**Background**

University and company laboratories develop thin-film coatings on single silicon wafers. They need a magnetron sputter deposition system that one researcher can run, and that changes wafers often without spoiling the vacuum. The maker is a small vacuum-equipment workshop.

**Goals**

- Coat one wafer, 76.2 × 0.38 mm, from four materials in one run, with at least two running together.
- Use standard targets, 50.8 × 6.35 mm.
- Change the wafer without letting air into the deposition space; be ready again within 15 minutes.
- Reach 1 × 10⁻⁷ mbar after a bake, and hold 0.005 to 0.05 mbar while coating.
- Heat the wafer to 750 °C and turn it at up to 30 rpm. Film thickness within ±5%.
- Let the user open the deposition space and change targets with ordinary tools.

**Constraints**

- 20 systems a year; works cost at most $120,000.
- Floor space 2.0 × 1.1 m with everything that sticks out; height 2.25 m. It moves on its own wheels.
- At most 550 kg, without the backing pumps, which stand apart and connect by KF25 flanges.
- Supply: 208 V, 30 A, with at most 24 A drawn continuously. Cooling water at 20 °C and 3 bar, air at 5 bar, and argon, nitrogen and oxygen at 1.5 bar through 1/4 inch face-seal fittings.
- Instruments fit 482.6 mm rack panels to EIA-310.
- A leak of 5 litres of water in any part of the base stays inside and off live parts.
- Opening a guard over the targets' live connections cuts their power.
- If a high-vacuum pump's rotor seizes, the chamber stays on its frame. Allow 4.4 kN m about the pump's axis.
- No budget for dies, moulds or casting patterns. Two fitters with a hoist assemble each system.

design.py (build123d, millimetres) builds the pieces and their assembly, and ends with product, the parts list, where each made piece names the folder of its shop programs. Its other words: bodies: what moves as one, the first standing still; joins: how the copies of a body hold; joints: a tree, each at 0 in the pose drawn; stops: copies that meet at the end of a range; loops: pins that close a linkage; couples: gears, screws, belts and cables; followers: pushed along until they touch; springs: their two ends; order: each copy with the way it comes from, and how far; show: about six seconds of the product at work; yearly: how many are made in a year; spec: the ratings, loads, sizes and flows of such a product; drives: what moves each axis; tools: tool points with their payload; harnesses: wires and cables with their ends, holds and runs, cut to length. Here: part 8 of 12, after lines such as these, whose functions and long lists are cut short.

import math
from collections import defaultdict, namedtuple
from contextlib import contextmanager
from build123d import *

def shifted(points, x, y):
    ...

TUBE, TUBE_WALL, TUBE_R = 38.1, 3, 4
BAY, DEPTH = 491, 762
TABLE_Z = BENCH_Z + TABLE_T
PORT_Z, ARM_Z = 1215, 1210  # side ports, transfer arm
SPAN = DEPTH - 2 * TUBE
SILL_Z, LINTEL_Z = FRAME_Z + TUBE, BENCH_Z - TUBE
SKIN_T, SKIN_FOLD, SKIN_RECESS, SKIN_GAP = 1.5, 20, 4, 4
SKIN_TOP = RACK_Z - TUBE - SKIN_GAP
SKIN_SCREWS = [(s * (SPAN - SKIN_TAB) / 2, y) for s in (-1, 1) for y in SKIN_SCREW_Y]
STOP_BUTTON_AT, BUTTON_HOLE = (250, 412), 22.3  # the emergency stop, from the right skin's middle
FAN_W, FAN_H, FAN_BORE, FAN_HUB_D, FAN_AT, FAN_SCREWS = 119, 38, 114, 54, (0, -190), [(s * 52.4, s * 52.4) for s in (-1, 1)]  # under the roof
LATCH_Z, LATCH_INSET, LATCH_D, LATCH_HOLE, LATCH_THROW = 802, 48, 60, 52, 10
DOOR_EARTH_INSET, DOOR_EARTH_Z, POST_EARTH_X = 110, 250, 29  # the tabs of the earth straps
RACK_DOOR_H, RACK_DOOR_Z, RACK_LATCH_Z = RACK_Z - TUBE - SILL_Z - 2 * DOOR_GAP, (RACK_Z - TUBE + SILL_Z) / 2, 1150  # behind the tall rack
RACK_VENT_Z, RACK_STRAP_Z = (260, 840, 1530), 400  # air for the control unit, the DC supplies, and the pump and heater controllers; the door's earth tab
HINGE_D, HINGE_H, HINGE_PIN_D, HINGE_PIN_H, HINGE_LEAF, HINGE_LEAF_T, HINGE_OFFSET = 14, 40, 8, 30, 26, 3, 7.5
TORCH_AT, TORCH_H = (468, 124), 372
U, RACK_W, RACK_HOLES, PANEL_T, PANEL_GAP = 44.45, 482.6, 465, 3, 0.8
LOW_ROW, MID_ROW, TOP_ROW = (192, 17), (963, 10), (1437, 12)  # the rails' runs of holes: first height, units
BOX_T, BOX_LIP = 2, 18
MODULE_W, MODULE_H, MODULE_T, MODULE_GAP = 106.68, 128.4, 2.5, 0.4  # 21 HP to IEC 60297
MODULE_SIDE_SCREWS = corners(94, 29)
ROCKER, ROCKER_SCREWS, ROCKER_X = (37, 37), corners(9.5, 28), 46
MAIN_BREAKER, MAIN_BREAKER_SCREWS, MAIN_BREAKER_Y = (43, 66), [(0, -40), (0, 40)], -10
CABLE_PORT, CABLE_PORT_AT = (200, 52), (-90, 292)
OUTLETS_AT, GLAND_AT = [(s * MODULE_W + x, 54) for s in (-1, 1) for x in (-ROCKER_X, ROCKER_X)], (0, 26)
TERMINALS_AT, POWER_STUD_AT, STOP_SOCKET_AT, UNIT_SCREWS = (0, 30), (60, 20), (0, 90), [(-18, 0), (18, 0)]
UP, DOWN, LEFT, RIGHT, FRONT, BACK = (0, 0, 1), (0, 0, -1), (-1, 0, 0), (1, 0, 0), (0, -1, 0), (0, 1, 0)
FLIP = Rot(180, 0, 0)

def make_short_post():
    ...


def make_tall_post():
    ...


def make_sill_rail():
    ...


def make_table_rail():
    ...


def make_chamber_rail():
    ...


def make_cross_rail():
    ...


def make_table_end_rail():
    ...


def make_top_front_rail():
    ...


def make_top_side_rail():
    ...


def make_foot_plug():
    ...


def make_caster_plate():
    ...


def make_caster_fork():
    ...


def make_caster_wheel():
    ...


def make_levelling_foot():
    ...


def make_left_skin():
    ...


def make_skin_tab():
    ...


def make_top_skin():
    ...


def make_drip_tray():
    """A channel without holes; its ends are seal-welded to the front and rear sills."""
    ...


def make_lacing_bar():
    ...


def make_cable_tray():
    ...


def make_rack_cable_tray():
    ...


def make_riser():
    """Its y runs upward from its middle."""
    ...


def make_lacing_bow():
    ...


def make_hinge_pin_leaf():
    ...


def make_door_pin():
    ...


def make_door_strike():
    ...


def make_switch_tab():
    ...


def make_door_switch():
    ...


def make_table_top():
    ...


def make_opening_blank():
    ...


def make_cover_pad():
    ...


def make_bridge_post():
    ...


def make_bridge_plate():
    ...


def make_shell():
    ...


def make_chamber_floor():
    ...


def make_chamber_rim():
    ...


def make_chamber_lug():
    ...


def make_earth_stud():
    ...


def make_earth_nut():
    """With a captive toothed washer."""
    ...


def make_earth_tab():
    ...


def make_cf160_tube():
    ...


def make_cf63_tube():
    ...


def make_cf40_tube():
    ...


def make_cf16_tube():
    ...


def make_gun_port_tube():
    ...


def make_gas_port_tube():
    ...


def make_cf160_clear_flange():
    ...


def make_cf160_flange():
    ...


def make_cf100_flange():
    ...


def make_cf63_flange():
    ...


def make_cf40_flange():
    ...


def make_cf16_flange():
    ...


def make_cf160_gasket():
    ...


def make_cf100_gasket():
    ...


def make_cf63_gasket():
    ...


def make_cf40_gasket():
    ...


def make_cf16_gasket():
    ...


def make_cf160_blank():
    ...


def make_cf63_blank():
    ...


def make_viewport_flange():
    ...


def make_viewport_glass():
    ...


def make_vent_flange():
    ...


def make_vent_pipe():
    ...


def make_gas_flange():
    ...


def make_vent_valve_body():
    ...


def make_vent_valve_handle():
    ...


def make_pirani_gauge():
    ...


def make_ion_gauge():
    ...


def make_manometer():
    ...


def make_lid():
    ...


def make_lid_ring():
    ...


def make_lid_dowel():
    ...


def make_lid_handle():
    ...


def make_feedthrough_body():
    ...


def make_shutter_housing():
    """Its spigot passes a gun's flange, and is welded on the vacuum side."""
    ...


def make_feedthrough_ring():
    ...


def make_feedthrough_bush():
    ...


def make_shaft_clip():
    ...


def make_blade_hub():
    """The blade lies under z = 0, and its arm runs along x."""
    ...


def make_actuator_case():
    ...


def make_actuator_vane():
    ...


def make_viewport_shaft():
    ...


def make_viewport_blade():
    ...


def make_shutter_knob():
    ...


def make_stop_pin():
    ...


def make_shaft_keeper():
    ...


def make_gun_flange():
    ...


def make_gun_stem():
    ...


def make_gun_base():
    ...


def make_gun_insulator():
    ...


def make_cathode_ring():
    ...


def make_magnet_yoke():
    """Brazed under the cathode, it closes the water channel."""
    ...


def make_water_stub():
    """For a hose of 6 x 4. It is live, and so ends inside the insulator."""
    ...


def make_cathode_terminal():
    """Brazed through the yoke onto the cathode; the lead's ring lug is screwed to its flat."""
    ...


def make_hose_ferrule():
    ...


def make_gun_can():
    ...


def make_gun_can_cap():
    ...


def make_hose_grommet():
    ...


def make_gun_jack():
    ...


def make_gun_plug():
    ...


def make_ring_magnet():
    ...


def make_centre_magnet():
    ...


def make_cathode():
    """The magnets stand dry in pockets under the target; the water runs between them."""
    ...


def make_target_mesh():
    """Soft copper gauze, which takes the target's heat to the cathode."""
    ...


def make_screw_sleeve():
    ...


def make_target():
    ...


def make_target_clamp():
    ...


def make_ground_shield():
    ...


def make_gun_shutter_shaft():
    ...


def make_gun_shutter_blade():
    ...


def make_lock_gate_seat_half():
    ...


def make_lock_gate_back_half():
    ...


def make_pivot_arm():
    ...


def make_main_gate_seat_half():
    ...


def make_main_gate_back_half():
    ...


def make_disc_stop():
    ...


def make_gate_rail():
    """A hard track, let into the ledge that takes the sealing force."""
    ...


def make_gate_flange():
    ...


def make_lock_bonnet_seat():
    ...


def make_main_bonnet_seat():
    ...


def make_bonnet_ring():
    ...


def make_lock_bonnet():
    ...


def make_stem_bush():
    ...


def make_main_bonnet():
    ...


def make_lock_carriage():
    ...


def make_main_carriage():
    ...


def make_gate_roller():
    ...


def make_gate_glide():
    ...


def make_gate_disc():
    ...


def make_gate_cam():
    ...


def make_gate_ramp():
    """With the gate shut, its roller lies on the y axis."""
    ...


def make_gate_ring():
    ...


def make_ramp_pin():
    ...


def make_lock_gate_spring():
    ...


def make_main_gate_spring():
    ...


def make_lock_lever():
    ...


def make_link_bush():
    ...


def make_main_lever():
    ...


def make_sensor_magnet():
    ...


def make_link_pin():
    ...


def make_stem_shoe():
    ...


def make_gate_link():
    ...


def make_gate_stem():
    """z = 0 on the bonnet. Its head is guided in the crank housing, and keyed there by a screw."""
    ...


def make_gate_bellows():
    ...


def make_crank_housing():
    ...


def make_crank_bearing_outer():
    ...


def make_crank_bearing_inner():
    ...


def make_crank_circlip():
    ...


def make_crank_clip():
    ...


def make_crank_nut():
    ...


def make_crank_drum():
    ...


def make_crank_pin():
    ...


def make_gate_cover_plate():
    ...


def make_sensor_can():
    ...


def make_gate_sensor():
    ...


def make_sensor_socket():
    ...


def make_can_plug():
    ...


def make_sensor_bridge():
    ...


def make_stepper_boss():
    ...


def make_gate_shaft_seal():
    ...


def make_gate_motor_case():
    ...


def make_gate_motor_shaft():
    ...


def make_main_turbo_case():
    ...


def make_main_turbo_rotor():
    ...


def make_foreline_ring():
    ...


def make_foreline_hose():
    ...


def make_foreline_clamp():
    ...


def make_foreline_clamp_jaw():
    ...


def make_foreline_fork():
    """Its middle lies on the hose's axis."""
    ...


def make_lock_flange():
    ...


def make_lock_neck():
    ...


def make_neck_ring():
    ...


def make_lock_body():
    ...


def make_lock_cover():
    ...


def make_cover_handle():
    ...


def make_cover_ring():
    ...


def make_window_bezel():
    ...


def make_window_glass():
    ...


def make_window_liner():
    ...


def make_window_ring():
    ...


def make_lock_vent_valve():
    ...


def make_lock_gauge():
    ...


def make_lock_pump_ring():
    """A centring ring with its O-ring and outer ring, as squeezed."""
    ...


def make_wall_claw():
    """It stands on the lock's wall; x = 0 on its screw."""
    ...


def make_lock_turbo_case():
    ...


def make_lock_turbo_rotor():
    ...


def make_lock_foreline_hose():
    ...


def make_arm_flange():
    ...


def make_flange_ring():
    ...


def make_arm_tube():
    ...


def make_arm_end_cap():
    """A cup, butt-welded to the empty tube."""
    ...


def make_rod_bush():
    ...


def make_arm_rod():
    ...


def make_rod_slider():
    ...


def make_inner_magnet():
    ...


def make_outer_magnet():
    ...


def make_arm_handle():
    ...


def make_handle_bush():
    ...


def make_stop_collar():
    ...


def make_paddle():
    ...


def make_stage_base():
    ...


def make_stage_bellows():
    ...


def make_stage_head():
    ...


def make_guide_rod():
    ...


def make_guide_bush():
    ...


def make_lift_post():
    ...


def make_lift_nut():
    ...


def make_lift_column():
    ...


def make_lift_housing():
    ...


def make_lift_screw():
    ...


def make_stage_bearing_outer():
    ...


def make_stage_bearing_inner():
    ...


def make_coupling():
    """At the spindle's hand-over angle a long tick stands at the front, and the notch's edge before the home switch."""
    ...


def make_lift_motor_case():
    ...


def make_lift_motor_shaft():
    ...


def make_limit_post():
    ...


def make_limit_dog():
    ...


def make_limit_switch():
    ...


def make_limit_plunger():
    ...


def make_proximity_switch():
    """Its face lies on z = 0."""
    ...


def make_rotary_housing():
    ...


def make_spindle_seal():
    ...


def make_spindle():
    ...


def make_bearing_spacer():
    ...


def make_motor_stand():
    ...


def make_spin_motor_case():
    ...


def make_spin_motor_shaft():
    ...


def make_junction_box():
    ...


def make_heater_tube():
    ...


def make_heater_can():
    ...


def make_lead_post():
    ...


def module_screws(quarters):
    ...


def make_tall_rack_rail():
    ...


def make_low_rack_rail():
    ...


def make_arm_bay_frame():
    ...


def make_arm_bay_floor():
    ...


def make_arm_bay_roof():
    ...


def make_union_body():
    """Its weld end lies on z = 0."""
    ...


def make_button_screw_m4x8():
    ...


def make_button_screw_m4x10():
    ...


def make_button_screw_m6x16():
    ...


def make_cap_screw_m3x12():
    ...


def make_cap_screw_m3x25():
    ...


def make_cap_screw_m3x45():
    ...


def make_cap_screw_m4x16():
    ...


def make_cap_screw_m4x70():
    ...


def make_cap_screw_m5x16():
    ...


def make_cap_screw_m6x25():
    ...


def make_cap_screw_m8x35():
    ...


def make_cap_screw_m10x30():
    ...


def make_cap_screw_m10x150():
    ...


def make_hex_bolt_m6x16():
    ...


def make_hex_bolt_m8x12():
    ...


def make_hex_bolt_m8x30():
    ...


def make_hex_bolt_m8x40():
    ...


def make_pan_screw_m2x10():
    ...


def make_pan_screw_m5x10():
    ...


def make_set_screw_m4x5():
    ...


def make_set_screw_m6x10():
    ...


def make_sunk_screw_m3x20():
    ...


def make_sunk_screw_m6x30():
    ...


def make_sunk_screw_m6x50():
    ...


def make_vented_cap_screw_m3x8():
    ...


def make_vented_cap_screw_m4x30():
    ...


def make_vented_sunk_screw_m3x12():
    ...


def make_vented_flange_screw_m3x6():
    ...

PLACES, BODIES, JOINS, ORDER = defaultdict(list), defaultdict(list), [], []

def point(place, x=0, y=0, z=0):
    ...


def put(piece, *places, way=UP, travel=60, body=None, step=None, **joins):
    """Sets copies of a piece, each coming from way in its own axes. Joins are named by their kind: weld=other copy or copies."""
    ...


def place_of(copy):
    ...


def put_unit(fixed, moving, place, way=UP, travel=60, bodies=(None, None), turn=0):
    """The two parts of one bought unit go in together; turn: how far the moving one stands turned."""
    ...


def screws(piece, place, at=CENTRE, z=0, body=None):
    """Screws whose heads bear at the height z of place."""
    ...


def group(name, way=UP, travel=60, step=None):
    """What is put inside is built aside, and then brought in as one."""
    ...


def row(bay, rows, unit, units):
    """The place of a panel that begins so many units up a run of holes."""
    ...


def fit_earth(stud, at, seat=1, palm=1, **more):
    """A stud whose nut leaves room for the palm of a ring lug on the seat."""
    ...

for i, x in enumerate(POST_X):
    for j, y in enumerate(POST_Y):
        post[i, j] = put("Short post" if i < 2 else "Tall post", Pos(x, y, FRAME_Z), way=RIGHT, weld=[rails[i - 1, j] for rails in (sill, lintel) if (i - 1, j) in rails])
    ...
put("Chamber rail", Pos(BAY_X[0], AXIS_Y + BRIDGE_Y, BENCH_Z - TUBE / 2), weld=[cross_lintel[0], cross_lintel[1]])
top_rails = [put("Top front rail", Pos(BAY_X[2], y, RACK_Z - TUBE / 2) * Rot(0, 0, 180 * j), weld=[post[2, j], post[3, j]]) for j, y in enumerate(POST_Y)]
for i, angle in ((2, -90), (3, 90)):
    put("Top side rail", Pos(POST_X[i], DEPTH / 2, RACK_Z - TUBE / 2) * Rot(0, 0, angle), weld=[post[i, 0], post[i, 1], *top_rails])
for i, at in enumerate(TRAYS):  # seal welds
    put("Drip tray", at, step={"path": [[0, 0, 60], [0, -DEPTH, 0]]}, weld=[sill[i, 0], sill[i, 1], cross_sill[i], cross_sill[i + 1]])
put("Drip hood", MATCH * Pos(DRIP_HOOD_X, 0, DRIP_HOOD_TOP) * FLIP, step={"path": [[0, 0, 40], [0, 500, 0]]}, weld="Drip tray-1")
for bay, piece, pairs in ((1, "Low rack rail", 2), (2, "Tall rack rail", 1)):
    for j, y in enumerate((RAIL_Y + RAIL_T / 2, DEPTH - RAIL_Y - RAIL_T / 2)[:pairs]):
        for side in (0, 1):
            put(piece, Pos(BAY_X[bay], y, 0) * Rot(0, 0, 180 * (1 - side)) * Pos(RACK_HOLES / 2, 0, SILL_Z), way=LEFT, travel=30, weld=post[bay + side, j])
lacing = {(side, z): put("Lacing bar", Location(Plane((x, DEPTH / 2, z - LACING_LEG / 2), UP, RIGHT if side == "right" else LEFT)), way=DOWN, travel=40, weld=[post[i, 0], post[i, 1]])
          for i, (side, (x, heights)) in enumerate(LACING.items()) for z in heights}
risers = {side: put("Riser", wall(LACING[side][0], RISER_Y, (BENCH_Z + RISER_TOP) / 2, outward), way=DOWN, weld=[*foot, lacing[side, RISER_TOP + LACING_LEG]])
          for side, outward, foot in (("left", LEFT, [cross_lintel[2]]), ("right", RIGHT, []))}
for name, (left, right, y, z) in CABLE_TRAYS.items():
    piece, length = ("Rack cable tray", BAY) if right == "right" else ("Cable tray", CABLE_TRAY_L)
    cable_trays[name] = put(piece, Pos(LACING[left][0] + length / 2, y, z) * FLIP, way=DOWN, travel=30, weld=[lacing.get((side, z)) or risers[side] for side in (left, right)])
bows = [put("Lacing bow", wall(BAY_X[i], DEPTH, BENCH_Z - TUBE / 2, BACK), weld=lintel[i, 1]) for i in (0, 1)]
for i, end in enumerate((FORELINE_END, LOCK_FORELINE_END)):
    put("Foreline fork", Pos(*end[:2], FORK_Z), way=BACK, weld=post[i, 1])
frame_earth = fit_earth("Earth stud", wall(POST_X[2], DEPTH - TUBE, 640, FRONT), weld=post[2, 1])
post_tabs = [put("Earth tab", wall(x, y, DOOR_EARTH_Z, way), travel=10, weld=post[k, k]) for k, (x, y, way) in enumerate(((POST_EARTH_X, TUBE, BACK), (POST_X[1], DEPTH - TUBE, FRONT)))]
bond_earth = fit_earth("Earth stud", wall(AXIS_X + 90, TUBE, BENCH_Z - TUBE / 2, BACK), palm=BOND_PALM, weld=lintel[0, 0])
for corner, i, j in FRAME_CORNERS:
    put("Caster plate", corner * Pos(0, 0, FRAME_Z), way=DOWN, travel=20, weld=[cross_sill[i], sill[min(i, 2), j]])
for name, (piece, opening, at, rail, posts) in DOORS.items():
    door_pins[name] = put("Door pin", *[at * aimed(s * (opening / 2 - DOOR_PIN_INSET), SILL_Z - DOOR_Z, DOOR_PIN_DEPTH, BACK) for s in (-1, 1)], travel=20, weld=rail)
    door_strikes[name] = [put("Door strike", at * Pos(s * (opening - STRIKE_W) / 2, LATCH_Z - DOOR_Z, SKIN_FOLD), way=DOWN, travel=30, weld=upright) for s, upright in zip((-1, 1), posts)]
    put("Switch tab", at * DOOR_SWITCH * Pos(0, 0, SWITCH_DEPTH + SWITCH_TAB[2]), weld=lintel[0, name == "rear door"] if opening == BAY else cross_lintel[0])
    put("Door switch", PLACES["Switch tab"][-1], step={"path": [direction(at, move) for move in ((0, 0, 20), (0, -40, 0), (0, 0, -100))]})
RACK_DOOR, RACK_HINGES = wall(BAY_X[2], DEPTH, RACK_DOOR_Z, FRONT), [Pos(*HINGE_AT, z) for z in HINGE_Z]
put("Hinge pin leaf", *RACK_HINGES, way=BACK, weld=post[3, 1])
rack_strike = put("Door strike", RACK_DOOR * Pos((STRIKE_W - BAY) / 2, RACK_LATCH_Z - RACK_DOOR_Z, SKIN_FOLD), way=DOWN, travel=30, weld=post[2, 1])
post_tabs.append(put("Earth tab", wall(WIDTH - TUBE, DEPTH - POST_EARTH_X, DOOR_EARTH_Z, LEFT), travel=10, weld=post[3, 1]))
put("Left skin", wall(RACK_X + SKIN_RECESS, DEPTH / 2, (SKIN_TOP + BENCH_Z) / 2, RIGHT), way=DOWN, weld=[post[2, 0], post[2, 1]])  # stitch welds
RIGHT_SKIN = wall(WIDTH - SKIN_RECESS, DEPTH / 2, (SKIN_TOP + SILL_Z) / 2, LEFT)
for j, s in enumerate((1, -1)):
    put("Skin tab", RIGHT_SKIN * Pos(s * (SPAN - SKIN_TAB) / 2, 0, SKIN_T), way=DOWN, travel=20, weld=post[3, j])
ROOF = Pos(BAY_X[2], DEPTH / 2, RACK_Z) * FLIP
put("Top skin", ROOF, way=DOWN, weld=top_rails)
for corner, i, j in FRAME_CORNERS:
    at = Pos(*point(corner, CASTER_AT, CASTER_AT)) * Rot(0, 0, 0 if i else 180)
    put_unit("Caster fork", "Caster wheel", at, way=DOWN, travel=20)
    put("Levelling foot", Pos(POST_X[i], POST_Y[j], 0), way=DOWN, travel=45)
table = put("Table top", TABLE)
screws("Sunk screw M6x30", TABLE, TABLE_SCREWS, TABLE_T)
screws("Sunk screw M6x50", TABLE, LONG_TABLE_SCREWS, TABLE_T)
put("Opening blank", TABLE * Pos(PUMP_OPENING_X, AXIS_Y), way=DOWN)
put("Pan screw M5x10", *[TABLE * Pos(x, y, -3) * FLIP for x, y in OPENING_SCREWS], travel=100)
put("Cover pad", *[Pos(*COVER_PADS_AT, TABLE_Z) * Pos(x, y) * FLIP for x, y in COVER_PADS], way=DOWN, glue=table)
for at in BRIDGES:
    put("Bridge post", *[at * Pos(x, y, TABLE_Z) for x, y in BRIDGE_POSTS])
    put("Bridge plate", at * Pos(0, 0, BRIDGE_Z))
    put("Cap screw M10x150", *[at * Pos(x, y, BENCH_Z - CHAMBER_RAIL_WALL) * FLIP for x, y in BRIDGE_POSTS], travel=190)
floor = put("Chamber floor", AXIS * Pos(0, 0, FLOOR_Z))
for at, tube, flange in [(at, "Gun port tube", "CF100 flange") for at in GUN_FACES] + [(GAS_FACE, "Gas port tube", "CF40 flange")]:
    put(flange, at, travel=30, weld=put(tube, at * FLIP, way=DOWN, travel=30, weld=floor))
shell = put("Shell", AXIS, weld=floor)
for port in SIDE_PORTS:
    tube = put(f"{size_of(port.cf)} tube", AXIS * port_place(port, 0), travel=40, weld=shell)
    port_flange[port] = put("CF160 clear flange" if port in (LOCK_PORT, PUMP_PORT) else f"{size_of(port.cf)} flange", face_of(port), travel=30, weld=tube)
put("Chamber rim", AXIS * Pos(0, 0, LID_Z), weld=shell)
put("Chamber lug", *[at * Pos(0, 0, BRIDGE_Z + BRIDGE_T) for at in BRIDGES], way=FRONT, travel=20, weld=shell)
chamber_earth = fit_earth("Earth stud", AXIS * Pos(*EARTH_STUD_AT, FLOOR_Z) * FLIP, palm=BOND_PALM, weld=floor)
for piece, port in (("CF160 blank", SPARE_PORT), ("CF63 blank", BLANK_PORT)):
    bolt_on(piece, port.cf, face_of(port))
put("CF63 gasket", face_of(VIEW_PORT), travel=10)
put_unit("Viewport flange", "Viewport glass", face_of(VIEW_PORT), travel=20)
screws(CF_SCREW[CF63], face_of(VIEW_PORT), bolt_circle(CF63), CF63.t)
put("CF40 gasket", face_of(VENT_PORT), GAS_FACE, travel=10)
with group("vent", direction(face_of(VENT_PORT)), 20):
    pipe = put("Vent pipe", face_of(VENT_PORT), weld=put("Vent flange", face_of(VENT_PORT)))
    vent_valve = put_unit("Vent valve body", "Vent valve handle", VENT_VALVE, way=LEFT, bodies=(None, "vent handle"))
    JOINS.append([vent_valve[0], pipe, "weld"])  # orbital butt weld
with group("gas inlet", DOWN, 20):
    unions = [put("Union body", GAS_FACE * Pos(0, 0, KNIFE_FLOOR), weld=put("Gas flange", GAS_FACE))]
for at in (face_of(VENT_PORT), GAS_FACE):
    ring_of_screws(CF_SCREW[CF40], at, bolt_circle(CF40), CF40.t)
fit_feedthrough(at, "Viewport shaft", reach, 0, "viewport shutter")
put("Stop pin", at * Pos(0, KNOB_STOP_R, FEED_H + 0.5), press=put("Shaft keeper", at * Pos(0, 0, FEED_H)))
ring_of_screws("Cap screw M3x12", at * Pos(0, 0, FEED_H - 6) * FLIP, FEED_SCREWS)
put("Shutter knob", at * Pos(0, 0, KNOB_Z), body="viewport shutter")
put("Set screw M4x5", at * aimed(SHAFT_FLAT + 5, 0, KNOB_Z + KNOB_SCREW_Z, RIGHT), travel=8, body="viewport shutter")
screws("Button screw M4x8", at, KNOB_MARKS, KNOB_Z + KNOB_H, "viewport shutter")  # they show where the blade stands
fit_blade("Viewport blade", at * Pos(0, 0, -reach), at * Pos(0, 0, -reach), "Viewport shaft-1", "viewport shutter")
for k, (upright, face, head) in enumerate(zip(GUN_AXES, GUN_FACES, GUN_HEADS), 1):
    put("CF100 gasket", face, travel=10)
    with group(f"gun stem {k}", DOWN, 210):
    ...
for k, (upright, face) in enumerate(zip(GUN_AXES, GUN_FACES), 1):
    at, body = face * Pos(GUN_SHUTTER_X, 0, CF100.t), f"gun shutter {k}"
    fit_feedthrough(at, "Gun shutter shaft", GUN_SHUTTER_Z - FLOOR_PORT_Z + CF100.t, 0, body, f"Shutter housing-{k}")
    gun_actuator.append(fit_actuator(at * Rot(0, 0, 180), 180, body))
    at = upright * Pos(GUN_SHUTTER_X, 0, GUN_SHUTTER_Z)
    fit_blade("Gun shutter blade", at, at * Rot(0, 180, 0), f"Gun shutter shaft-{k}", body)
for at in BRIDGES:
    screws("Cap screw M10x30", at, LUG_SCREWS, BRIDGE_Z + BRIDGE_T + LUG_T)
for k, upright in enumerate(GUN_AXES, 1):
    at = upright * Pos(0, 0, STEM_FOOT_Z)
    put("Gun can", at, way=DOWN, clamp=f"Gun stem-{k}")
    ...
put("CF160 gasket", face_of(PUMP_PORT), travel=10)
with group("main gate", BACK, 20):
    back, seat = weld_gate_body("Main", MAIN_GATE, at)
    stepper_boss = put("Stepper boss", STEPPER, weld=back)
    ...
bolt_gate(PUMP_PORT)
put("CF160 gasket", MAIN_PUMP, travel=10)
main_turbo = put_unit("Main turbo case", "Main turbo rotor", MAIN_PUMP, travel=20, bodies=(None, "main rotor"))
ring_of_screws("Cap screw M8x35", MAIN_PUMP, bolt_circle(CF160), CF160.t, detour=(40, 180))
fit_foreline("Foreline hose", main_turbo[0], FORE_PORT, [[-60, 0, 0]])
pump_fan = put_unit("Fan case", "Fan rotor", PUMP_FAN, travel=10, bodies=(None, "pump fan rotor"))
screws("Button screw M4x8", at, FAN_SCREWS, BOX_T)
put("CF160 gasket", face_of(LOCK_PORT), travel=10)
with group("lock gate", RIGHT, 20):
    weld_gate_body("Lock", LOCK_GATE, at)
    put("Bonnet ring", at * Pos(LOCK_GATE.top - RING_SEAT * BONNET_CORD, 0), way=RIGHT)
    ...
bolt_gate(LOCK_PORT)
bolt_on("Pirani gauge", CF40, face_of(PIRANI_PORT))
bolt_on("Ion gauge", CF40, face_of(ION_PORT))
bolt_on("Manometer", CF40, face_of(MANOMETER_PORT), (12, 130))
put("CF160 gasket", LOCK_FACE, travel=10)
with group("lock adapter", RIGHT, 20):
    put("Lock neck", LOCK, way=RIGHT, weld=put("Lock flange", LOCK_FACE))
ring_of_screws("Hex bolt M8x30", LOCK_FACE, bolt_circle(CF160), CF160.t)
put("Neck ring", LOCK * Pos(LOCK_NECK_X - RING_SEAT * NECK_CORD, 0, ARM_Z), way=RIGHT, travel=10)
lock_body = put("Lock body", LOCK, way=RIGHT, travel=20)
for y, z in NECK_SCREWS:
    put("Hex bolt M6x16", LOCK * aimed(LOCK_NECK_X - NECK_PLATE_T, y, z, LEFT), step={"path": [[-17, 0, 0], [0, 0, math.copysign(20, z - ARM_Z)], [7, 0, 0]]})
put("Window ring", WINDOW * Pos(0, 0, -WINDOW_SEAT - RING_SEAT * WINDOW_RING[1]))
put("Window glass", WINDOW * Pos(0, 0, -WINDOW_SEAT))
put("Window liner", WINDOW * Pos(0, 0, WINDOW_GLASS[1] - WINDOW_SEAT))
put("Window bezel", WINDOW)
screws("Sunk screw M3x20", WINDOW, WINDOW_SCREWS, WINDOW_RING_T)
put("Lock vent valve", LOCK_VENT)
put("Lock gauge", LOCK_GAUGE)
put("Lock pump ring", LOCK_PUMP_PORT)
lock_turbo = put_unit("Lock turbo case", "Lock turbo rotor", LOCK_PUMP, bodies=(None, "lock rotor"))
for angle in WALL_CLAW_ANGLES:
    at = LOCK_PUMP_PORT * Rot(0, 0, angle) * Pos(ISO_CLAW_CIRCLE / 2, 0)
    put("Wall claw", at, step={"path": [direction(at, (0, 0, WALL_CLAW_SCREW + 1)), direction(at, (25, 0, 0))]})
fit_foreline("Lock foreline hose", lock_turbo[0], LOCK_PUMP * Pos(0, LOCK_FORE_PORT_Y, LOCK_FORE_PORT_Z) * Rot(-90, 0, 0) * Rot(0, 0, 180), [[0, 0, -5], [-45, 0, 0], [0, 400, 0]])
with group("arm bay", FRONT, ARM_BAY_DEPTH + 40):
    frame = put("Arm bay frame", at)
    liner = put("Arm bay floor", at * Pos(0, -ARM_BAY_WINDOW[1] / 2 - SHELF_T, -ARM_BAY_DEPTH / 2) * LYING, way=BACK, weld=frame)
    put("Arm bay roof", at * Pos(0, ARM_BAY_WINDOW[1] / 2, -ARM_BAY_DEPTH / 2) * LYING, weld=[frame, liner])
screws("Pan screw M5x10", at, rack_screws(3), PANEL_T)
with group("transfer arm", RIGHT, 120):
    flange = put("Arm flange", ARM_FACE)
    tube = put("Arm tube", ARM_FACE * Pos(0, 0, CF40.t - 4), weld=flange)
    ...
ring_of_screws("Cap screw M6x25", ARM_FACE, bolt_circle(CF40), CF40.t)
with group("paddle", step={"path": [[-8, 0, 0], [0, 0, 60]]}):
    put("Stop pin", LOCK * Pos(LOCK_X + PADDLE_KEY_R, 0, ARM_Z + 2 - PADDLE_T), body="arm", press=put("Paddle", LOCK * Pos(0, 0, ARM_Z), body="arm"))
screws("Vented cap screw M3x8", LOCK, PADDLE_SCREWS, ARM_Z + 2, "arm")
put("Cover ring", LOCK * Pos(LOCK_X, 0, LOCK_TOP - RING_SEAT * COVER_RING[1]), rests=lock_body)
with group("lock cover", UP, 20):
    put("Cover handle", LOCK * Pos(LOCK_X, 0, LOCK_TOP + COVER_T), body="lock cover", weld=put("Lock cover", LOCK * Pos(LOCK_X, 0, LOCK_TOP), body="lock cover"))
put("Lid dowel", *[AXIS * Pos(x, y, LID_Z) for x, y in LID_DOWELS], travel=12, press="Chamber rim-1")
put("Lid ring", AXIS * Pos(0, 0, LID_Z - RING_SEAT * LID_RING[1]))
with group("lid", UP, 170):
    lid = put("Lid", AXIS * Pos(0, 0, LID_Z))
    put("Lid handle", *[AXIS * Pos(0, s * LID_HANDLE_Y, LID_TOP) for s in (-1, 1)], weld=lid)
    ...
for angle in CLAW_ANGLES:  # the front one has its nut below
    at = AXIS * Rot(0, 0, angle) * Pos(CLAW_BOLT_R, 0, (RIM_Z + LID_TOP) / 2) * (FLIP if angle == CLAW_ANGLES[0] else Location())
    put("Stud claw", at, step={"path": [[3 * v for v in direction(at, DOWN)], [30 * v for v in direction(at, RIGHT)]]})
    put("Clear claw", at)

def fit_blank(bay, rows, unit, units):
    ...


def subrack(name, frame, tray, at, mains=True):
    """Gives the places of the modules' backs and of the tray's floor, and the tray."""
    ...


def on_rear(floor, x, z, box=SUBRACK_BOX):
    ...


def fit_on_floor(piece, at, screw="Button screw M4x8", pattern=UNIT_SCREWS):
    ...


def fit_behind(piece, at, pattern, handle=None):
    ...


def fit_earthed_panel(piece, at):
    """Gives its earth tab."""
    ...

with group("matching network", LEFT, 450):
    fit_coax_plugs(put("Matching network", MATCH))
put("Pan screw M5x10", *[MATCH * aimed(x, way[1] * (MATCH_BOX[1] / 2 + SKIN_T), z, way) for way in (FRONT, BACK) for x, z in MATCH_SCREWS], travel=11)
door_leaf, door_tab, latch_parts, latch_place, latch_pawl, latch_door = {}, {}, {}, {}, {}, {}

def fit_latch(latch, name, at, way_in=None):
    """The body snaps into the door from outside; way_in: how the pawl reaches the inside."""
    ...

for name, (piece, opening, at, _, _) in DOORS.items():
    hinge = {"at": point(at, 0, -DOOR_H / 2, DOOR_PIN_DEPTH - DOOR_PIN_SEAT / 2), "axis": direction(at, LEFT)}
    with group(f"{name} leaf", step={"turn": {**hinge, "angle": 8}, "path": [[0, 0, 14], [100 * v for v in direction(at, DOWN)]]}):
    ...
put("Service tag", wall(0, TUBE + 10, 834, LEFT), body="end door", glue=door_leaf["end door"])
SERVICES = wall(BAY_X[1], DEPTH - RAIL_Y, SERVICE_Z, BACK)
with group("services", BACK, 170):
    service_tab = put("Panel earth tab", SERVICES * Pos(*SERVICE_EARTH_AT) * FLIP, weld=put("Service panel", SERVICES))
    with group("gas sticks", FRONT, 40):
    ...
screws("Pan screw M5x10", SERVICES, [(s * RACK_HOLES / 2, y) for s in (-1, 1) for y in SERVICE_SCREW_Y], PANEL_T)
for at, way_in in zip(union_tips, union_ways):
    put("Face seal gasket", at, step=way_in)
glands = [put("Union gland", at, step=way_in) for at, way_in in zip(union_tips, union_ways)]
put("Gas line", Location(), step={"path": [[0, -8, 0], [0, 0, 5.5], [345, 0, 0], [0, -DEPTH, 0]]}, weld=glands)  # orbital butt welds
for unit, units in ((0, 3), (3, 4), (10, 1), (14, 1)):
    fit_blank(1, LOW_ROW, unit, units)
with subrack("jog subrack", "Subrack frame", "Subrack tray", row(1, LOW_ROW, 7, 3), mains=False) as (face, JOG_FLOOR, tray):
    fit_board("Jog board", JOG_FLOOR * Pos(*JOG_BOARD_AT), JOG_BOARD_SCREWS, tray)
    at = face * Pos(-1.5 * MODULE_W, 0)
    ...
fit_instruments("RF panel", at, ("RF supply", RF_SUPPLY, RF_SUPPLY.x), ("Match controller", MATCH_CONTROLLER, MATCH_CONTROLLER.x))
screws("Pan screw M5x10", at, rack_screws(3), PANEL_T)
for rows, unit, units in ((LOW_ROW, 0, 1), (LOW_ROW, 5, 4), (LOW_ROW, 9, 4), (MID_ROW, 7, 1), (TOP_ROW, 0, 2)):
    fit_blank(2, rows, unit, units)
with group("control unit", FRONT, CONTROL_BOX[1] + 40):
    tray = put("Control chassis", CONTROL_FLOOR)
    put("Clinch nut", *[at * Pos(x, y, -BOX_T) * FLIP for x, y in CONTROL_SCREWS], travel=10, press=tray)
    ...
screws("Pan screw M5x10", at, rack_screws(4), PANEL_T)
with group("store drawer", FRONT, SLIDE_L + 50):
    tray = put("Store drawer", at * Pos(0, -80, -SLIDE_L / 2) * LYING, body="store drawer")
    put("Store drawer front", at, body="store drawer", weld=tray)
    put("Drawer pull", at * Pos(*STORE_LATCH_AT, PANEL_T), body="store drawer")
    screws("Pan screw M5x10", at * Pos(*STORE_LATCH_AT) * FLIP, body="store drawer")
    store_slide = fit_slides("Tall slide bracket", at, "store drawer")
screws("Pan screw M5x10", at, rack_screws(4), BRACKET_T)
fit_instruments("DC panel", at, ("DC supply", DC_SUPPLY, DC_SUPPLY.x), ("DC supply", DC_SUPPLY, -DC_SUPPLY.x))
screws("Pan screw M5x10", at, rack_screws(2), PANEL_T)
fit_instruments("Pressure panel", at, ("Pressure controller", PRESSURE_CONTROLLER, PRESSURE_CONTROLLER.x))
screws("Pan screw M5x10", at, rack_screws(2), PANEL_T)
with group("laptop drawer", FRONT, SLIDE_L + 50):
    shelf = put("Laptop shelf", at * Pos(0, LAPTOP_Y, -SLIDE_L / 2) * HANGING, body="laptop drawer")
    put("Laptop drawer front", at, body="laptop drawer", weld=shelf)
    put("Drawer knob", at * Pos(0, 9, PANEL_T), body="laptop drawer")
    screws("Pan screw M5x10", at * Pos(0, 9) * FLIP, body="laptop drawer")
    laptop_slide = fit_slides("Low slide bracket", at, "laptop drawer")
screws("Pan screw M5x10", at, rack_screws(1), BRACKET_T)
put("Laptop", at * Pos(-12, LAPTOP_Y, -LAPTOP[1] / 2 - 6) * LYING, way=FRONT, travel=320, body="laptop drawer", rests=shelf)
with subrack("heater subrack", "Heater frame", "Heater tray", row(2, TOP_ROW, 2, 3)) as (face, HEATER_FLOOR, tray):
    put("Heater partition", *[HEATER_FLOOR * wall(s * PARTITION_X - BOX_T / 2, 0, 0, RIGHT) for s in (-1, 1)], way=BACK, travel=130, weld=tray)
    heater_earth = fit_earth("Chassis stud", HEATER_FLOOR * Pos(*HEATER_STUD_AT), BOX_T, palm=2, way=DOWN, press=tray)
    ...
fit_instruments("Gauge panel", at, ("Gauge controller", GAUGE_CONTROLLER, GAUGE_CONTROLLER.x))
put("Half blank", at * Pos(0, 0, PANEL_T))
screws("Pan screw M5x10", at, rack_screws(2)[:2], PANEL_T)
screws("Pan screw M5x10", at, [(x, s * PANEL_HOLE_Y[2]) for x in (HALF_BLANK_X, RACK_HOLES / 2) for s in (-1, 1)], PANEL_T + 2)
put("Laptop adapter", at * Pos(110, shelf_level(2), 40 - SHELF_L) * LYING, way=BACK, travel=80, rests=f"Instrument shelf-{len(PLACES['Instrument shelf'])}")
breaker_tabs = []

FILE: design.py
with subrack("power subrack", "Power frame", "Power tray", row(2, TOP_ROW, 7, 3)) as (face, POWER_FLOOR, tray):
    power_earth = fit_earth("Chassis stud", POWER_FLOOR * Pos(*POWER_STUD_AT), BOX_T, way=DOWN, press=tray)
    fit_on_floor("Terminal block", POWER_FLOOR * Pos(*TERMINALS_AT))
    put("Power outlets", *[on_rear(POWER_FLOOR, x, z) for x, z in OUTLETS_AT], snap=tray)
    put("Feed gland", on_rear(POWER_FLOOR, *GLAND_AT))
    put("Panel nut", PLACES["Feed gland"][0] * Pos(0, 0, -BOX_T) * FLIP, travel=15)
    stop_socket = put("Signal socket", on_rear(POWER_FLOOR, *STOP_SOCKET_AT))
    put("Panel nut", place_of(stop_socket) * Pos(0, 0, -BOX_T) * FLIP, travel=25)
    for s, name in ((-1, "left breakers"), (1, "right breakers")):
        at = face * Pos(s * MODULE_W, 0)
        with group(name, FRONT, 70):
            breaker_tabs.append(fit_earthed_panel("Breaker panel", at))
            fit_behind("Main breaker", at * Pos(0, MAIN_BREAKER_Y), MAIN_BREAKER_SCREWS, "Main breaker handle")
            for x in (-ROCKER_X, ROCKER_X):
                fit_behind("Rocker breaker", at * Pos(x, 0), ROCKER_SCREWS)
        screws("Button screw M3x5", at, module_screws(2) + MODULE_SIDE_SCREWS, MODULE_T)
RACK_FAN = ROOF * Pos(*FAN_AT, SKIN_T)
fan = put_unit("Fan case", "Fan rotor", RACK_FAN, bodies=(None, "fan rotor"))
put("Button screw M4x8", *[ROOF * Pos(x, y) * FLIP for x, y in shifted(FAN_SCREWS, *FAN_AT)], travel=10)
last_inside = put("Name plate", row(2, TOP_ROW, 10, 2) * Pos(0, 0, PANEL_T), glue=fit_blank(2, TOP_ROW, 10, 2))  # the looms are laid now, before the rack is closed

put("Cable grommet plate", SERVICES * Pos(*CABLE_PORT_AT), travel=20, snap="Service panel-1")

with group("rack door leaf", step={"turn": {"at": point(RACK_HINGES[0]), "axis": list(DOWN), "angle": 90}, "path": [[0, 0, HINGE_PIN_H + 5], [0, 100, 0]]}):
    door_leaf["rack door"] = put("Rack door", RACK_DOOR, body="rack door")
    put("Hinge socket leaf", *RACK_HINGES, way=BACK, body="rack door", weld=door_leaf["rack door"])
    door_tab["rack door"] = put("Earth tab", RACK_DOOR * Pos((BAY - DOOR_EARTH_INSET) / 2, RACK_STRAP_Z - RACK_DOOR_Z, SKIN_T), travel=30, body="rack door", weld=door_leaf["rack door"])
fit_latch("rack door latch", "rack door", RACK_DOOR * Pos(LATCH_INSET - BAY / 2, RACK_LATCH_Z - RACK_DOOR_Z) * Rot(0, 0, 180), {"path": [[0, -SPAN / 2, 0], [BAY + TUBE, 0, 0]]})
with group("right skin", RIGHT, 30):
    put("Arm bay screen", RIGHT_SKIN * Pos(0, ARM_Z - (SKIN_TOP + SILL_Z) / 2, SKIN_T), glue=put("Right skin", RIGHT_SKIN))
    put("Stop button", RIGHT_SKIN * Pos(*STOP_BUTTON_AT) * FLIP)
    put("Panel nut", RIGHT_SKIN * Pos(*STOP_BUTTON_AT, SKIN_T))
put("Pan screw M5x10", *[RIGHT_SKIN * Pos(x, y) * FLIP for x, y in SKIN_SCREWS], travel=12)
put("Torch", Pos(*TORCH_AT, TABLE_Z), rests=table)


def copies(name, piece):
    return [place * piece for place in PLACES[name]]


if __name__ == "__main__":
    assembly = Compound(children=[
        *copies("Short post", make_short_post()),  # Short post
        *copies("Foot plug", make_foot_plug()),  # Foot plug
        *copies("Cross rail", make_cross_rail()),  # Cross rail
        *copies("Table end rail", make_table_end_rail()),  # Table end rail
        *copies("Sill rail", make_sill_rail()),  # Sill rail
        *copies("Chamber rail", make_chamber_rail()),  # Chamber rail
        *copies("Table rail", make_table_rail()),  # Table rail
        *copies("Tall post", make_tall_post()),  # Tall post
        *copies("Top front rail", make_top_front_rail()),  # Top front rail
        *copies("Top side rail", make_top_side_rail()),  # Top side rail
        *copies("Low rack rail", make_low_rack_rail()),  # Low rack rail
        *copies("Tall rack rail", make_tall_rack_rail()),  # Tall rack rail
        *copies("Lacing bar", make_lacing_bar()),  # Lacing bar
        *copies("Riser", make_riser()),  # Riser
        *copies("Cable tray", make_cable_tray()),  # Cable tray
        *copies("Rack cable tray", make_rack_cable_tray()),  # Rack cable tray
        *copies("Lacing bow", make_lacing_bow()),  # Lacing bow
        *copies("Foreline fork", make_foreline_fork()),  # Foreline fork
        *copies("Earth stud", make_earth_stud()),  # Earth stud
        *copies("Earth nut", make_earth_nut()),  # Earth nut
        *copies("Earth tab", make_earth_tab()),  # Earth tab
        *copies("Caster plate", make_caster_plate()),  # Caster plate
        *copies("Door pin", make_door_pin()),  # Door pin
        *copies("Door strike", make_door_strike()),  # Door strike
        *copies("Switch tab", make_switch_tab()),  # Switch tab
        *copies("Door switch", make_door_switch()),  # Door switch
        *copies("Hinge pin leaf", make_hinge_pin_leaf()),  # Hinge pin leaf
        *copies("Drip tray", make_drip_tray()),  # Drip tray
        *copies("Left skin", make_left_skin()),  # Left skin
        *copies("Skin tab", make_skin_tab()),  # Skin tab
        *copies("Top skin", make_top_skin()),  # Top skin
        *copies("Caster fork", make_caster_fork()),  # Caster fork
        *copies("Caster wheel", make_caster_wheel()),  # Caster wheel
        *copies("Levelling foot", make_levelling_foot()),  # Levelling foot
        *copies("Table top", make_table_top()),  # Table top
        *copies("Sunk screw M6x30", make_sunk_screw_m6x30()),  # Sunk screw M6x30
        *copies("Sunk screw M6x50", make_sunk_screw_m6x50()),  # Sunk screw M6x50
        *copies("Opening blank", make_opening_blank()),  # Opening blank
        *copies("Cover pad", make_cover_pad()),  # Cover pad
        *copies("Bridge post", make_bridge_post()),  # Bridge post
        *copies("Bridge plate", make_bridge_plate()),  # Bridge plate
        *copies("Cap screw M10x150", make_cap_screw_m10x150()),  # Cap screw M10x150
        *copies("Cap screw M10x30", make_cap_screw_m10x30()),  # Cap screw M10x30
        *copies("Chamber floor", make_chamber_floor()),  # Chamber floor
        *copies("Gun port tube", make_gun_port_tube()),  # Gun port tube
        *copies("CF100 flange", make_cf100_flange()),  # CF100 flange
        *copies("Gas port tube", make_gas_port_tube()),  # Gas port tube
        *copies("CF40 flange", make_cf40_flange()),  # CF40 flange
        *copies("Shell", make_shell()),  # Shell
        *copies("CF160 tube", make_cf160_tube()),  # CF160 tube
        *copies("CF160 clear flange", make_cf160_clear_flange()),  # CF160 clear flange
        *copies("CF160 flange", make_cf160_flange()),  # CF160 flange
        *copies("CF63 tube", make_cf63_tube()),  # CF63 tube
        *copies("CF63 flange", make_cf63_flange()),  # CF63 flange
        *copies("CF16 tube", make_cf16_tube()),  # CF16 tube
        *copies("CF16 flange", make_cf16_flange()),  # CF16 flange
        *copies("CF40 tube", make_cf40_tube()),  # CF40 tube
        *copies("Chamber rim", make_chamber_rim()),  # Chamber rim
        *copies("Chamber lug", make_chamber_lug()),  # Chamber lug
        *copies("CF160 gasket", make_cf160_gasket()),  # CF160 gasket
        *copies("CF160 blank", make_cf160_blank()),  # CF160 blank
        *copies("Hex bolt M8x40", make_hex_bolt_m8x40()),  # Hex bolt M8x40
        *copies("CF63 gasket", make_cf63_gasket()),  # CF63 gasket
        *copies("CF63 blank", make_cf63_blank()),  # CF63 blank
        *copies("Cap screw M8x35", make_cap_screw_m8x35()),  # Cap screw M8x35
        *copies("Viewport flange", make_viewport_flange()),  # Viewport flange
        *copies("Viewport glass", make_viewport_glass()),  # Viewport glass
        *copies("CF40 gasket", make_cf40_gasket()),  # CF40 gasket
        *copies("Vent flange", make_vent_flange()),  # Vent flange
        *copies("Vent pipe", make_vent_pipe()),  # Vent pipe
        *copies("Vent valve body", make_vent_valve_body()),  # Vent valve body
        *copies("Vent valve handle", make_vent_valve_handle()),  # Vent valve handle
        *copies("Gas flange", make_gas_flange()),  # Gas flange
        *copies("Union body", make_union_body()),  # Union body
        *copies("Cap screw M6x25", make_cap_screw_m6x25()),  # Cap screw M6x25
        *copies("CF16 gasket", make_cf16_gasket()),  # CF16 gasket
        *copies("Feedthrough body", make_feedthrough_body()),  # Feedthrough body
        *copies("Cap screw M4x16", make_cap_screw_m4x16()),  # Cap screw M4x16
        *copies("Feedthrough ring", make_feedthrough_ring()),  # Feedthrough ring
        *copies("Feedthrough bush", make_feedthrough_bush()),  # Feedthrough bush
        *copies("Viewport shaft", make_viewport_shaft()),  # Viewport shaft
        *copies("Shaft clip", make_shaft_clip()),  # Shaft clip
        *copies("Shaft keeper", make_shaft_keeper()),  # Shaft keeper
        *copies("Stop pin", make_stop_pin()),  # Stop pin
        *copies("Cap screw M3x12", make_cap_screw_m3x12()),  # Cap screw M3x12
        *copies("Shutter knob", make_shutter_knob()),  # Shutter knob
        *copies("Set screw M4x5", make_set_screw_m4x5()),  # Set screw M4x5
        *copies("Button screw M4x8", make_button_screw_m4x8()),  # Button screw M4x8
        *copies("Viewport blade", make_viewport_blade()),  # Viewport blade
        *copies("Blade hub", make_blade_hub()),  # Blade hub
        *copies("Vented flange screw M3x6", make_vented_flange_screw_m3x6()),  # Vented flange screw M3x6
        *copies("CF100 gasket", make_cf100_gasket()),  # CF100 gasket
        *copies("Gun flange", make_gun_flange()),  # Gun flange
        *copies("Shutter housing", make_shutter_housing()),  # Shutter housing
        *copies("Gun stem", make_gun_stem()),  # Gun stem
        *copies("Gun base", make_gun_base()),  # Gun base
        *copies("Cathode ring", make_cathode_ring()),  # Cathode ring
        *copies("Gun insulator", make_gun_insulator()),  # Gun insulator
        *copies("Magnet yoke", make_magnet_yoke()),  # Magnet yoke
        *copies("Cathode", make_cathode()),  # Cathode
        *copies("Water stub", make_water_stub()),  # Water stub
        *copies("Cathode terminal", make_cathode_terminal()),  # Cathode terminal
        *copies("Hose ferrule", make_hose_ferrule()),  # Hose ferrule
        *copies("Screw sleeve", make_screw_sleeve()),  # Screw sleeve
        *copies("Cap screw M3x25", make_cap_screw_m3x25()),  # Cap screw M3x25
        *copies("Ring magnet", make_ring_magnet()),  # Ring magnet
        *copies("Centre magnet", make_centre_magnet()),  # Centre magnet
        *copies("Target mesh", make_target_mesh()),  # Target mesh
        *copies("Target", make_target()),  # Target
        *copies("Target clamp", make_target_clamp()),  # Target clamp
        *copies("Vented sunk screw M3x12", make_vented_sunk_screw_m3x12()),  # Vented sunk screw M3x12
        *copies("Ground shield", make_ground_shield()),  # Ground shield
        *copies("Gun shutter shaft", make_gun_shutter_shaft()),  # Gun shutter shaft
        *copies("Actuator case", make_actuator_case()),  # Actuator case
        *copies("Actuator vane", make_actuator_vane()),  # Actuator vane
        *copies("Gun shutter blade", make_gun_shutter_blade()),  # Gun shutter blade
        *copies("Gun can", make_gun_can()),  # Gun can
        *copies("Gun can cap", make_gun_can_cap()),  # Gun can cap
        *copies("Hose grommet", make_hose_grommet()),  # Hose grommet
        *copies("Gun jack", make_gun_jack()),  # Gun jack
        *copies("Gun plug", make_gun_plug()),  # Gun plug
        *copies("Main gate seat half", make_main_gate_seat_half()),  # Main gate seat half
        *copies("Gate flange", make_gate_flange()),  # Gate flange
        *copies("Disc stop", make_disc_stop()),  # Disc stop
        *copies("Main gate back half", make_main_gate_back_half()),  # Main gate back half
        *copies("Gate rail", make_gate_rail()),  # Gate rail
        *copies("Main bonnet seat", make_main_bonnet_seat()),  # Main bonnet seat
        *copies("Stepper boss", make_stepper_boss()),  # Stepper boss
        *copies("Gate cover plate", make_gate_cover_plate()),  # Gate cover plate
        *copies("Gate sensor", make_gate_sensor()),  # Gate sensor
        *copies("Sensor can", make_sensor_can()),  # Sensor can
        *copies("Can plug", make_can_plug()),  # Can plug
        *copies("Sensor socket", make_sensor_socket()),  # Sensor socket
        *copies("Sensor bridge", make_sensor_bridge()),  # Sensor bridge
        *copies("Sunk screw M3x20", make_sunk_screw_m3x20()),  # Sunk screw M3x20
        *copies("Main carriage", make_main_carriage()),  # Main carriage
        *copies("Gate roller", make_gate_roller()),  # Gate roller
        *copies("Gate glide", make_gate_glide()),  # Gate glide
        *copies("Gate disc", make_gate_disc()),  # Gate disc
        *copies("Gate cam", make_gate_cam()),  # Gate cam
        *copies("Gate ramp", make_gate_ramp()),  # Gate ramp
        *copies("Main gate spring", make_main_gate_spring()),  # Main gate spring
        *copies("Ramp pin", make_ramp_pin()),  # Ramp pin
        *copies("Gate ring", make_gate_ring()),  # Gate ring
        *copies("Main lever", make_main_lever()),  # Main lever
        *copies("Sensor magnet", make_sensor_magnet()),  # Sensor magnet
        *copies("Gate shaft seal", make_gate_shaft_seal()),  # Gate shaft seal
        *copies("Gate motor case", make_gate_motor_case()),  # Gate motor case
        *copies("Gate motor shaft", make_gate_motor_shaft()),  # Gate motor shaft
        *copies("Cap screw M5x16", make_cap_screw_m5x16()),  # Cap screw M5x16
        *copies("Bonnet ring", make_bonnet_ring()),  # Bonnet ring
        *copies("Main bonnet", make_main_bonnet()),  # Main bonnet
        *copies("Hex bolt M8x30", make_hex_bolt_m8x30()),  # Hex bolt M8x30
        *copies("Main turbo case", make_main_turbo_case()),  # Main turbo case
        *copies("Main turbo rotor", make_main_turbo_rotor()),  # Main turbo rotor
        *copies("Foreline ring", make_foreline_ring()),  # Foreline ring
        *copies("Foreline hose", make_foreline_hose()),  # Foreline hose
        *copies("Foreline clamp jaw", make_foreline_clamp_jaw()),  # Foreline clamp jaw
        *copies("Foreline clamp", make_foreline_clamp()),  # Foreline clamp
        *copies("Lock gate seat half", make_lock_gate_seat_half()),  # Lock gate seat half
        *copies("Lock gate back half", make_lock_gate_back_half()),  # Lock gate back half
        *copies("Lock bonnet seat", make_lock_bonnet_seat()),  # Lock bonnet seat
        *copies("Lock bonnet", make_lock_bonnet()),  # Lock bonnet
        *copies("Pivot arm", make_pivot_arm()),  # Pivot arm
        *copies("Gate bellows", make_gate_bellows()),  # Gate bellows
        *copies("Stem bush", make_stem_bush()),  # Stem bush
        *copies("Gate stem", make_gate_stem()),  # Gate stem
        *copies("Stem shoe", make_stem_shoe()),  # Stem shoe
        *copies("Link bush", make_link_bush()),  # Link bush
        *copies("Lock lever", make_lock_lever()),  # Lock lever
        *copies("Gate link", make_gate_link()),  # Gate link
        *copies("Link pin", make_link_pin()),  # Link pin
        *copies("Lock carriage", make_lock_carriage()),  # Lock carriage
        *copies("Lock gate spring", make_lock_gate_spring()),  # Lock gate spring
        *copies("Button screw M6x16", make_button_screw_m6x16()),  # Button screw M6x16
        *copies("Crank housing", make_crank_housing()),  # Crank housing
        *copies("Crank nut", make_crank_nut()),  # Crank nut
        *copies("Crank bearing outer", make_crank_bearing_outer()),  # Crank bearing outer
        *copies("Crank bearing inner", make_crank_bearing_inner()),  # Crank bearing inner
        *copies("Crank clip", make_crank_clip()),  # Crank clip
        *copies("Crank circlip", make_crank_circlip()),  # Crank circlip

        *copies("Button screw M4x10", make_button_screw_m4x10()),  # Button screw M4x10
        *copies("Proximity switch", make_proximity_switch()),  # Proximity switch
        *copies("Crank drum", make_crank_drum()),  # Crank drum
        *copies("Set screw M6x10", make_set_screw_m6x10()),  # Set screw M6x10
        *copies("Crank pin", make_crank_pin()),  # Crank pin
        *copies("Pirani gauge", make_pirani_gauge()),  # Pirani gauge
        *copies("Ion gauge", make_ion_gauge()),  # Ion gauge
        *copies("Manometer", make_manometer()),  # Manometer
        *copies("Lock flange", make_lock_flange()),  # Lock flange
        *copies("Lock neck", make_lock_neck()),  # Lock neck
        *copies("Neck ring", make_neck_ring()),  # Neck ring
        *copies("Lock body", make_lock_body()),  # Lock body
        *copies("Hex bolt M6x16", make_hex_bolt_m6x16()),  # Hex bolt M6x16
        *copies("Window ring", make_window_ring()),  # Window ring
        *copies("Window glass", make_window_glass()),  # Window glass
        *copies("Window liner", make_window_liner()),  # Window liner
        *copies("Window bezel", make_window_bezel()),  # Window bezel
        *copies("Lock vent valve", make_lock_vent_valve()),  # Lock vent valve
        *copies("Lock gauge", make_lock_gauge()),  # Lock gauge
        *copies("Lock pump ring", make_lock_pump_ring()),  # Lock pump ring
        *copies("Wall claw", make_wall_claw()),  # Wall claw
        *copies("Lock turbo case", make_lock_turbo_case()),  # Lock turbo case
        *copies("Lock turbo rotor", make_lock_turbo_rotor()),  # Lock turbo rotor
        *copies("Lock foreline hose", make_lock_foreline_hose()),  # Lock foreline hose
        *copies("Arm bay frame", make_arm_bay_frame()),  # Arm bay frame
        *copies("Arm bay floor", make_arm_bay_floor()),  # Arm bay floor
        *copies("Arm bay roof", make_arm_bay_roof()),  # Arm bay roof
        *copies("Pan screw M5x10", make_pan_screw_m5x10()),  # Pan screw M5x10
        *copies("Arm flange", make_arm_flange()),  # Arm flange
        *copies("Arm tube", make_arm_tube()),  # Arm tube
        *copies("Arm end cap", make_arm_end_cap()),  # Arm end cap
        *copies("Flange ring", make_flange_ring()),  # Flange ring
        *copies("Arm rod", make_arm_rod()),  # Arm rod
        *copies("Rod slider", make_rod_slider()),  # Rod slider
        *copies("Inner magnet", make_inner_magnet()),  # Inner magnet
        *copies("Rod bush", make_rod_bush()),  # Rod bush
        *copies("Stop collar", make_stop_collar()),  # Stop collar
        *copies("Arm handle", make_arm_handle()),  # Arm handle
        *copies("Handle bush", make_handle_bush()),  # Handle bush
        *copies("Outer magnet", make_outer_magnet()),  # Outer magnet
        *copies("Paddle", make_paddle()),  # Paddle
        *copies("Vented cap screw M3x8", make_vented_cap_screw_m3x8()),  # Vented cap screw M3x8
        *copies("Cover ring", make_cover_ring()),  # Cover ring
        *copies("Lock cover", make_lock_cover()),  # Lock cover
        *copies("Cover handle", make_cover_handle()),  # Cover handle
        *copies("Lid dowel", make_lid_dowel()),  # Lid dowel
        *copies("Lid ring", make_lid_ring()),  # Lid ring
        *copies("Lid", make_lid()),  # Lid
        *copies("Lid handle", make_lid_handle()),  # Lid handle
        *copies("Stage base", make_stage_base()),  # Stage base
        *copies("Stage bellows", make_stage_bellows()),  # Stage bellows
        *copies("Stage head", make_stage_head()),  # Stage head
        *copies("Heater tube", make_heater_tube()),  # Heater tube
        *copies("Rotary housing", make_rotary_housing()),  # Rotary housing
        *copies("Guide bush", make_guide_bush()),  # Guide bush
        *copies("Guide rod", make_guide_rod()),  # Guide rod
        *copies("Hex bolt M8x12", make_hex_bolt_m8x12()),  # Hex bolt M8x12
        *copies("Lift post", make_lift_post()),  # Lift post
        *copies("Lift nut", make_lift_nut()),  # Lift nut
        *copies("Lift housing", make_lift_housing()),  # Lift housing
        *copies("Stage bearing outer", make_stage_bearing_outer()),  # Stage bearing outer
        *copies("Stage bearing inner", make_stage_bearing_inner()),  # Stage bearing inner
        *copies("Lift screw", make_lift_screw()),  # Lift screw
        *copies("Lift column", make_lift_column()),  # Lift column
        *copies("Coupling", make_coupling()),  # Coupling
        *copies("Lift motor case", make_lift_motor_case()),  # Lift motor case
        *copies("Lift motor shaft", make_lift_motor_shaft()),  # Lift motor shaft
        *copies("Cap screw M4x70", make_cap_screw_m4x70()),  # Cap screw M4x70
        *copies("Spindle seal", make_spindle_seal()),  # Spindle seal
        *copies("Spindle", make_spindle()),  # Spindle
        *copies("Bearing spacer", make_bearing_spacer()),  # Bearing spacer
        *copies("Motor stand", make_motor_stand()),  # Motor stand
        *copies("Spin motor case", make_spin_motor_case()),  # Spin motor case
        *copies("Spin motor shaft", make_spin_motor_shaft()),  # Spin motor shaft
        *copies("Limit dog", make_limit_dog()),  # Limit dog
        *copies("Limit post", make_limit_post()),  # Limit post
        *copies("Limit switch", make_limit_switch()),  # Limit switch
        *copies("Limit plunger", make_limit_plunger()),  # Limit plunger
        *copies("Pan screw M2x10", make_pan_screw_m2x10()),  # Pan screw M2x10
        *copies("Junction box", make_junction_box()),  # Junction box
        *copies("Cap screw M3x45", make_cap_screw_m3x45()),  # Cap screw M3x45
        *copies("Vented cap screw M4x30", make_vented_cap_screw_m4x30()),  # Vented cap screw M4x30
        *copies("Lead post", make_lead_post()),  # Lead post
        *copies("Heater can", make_heater_can()),  # Heater can
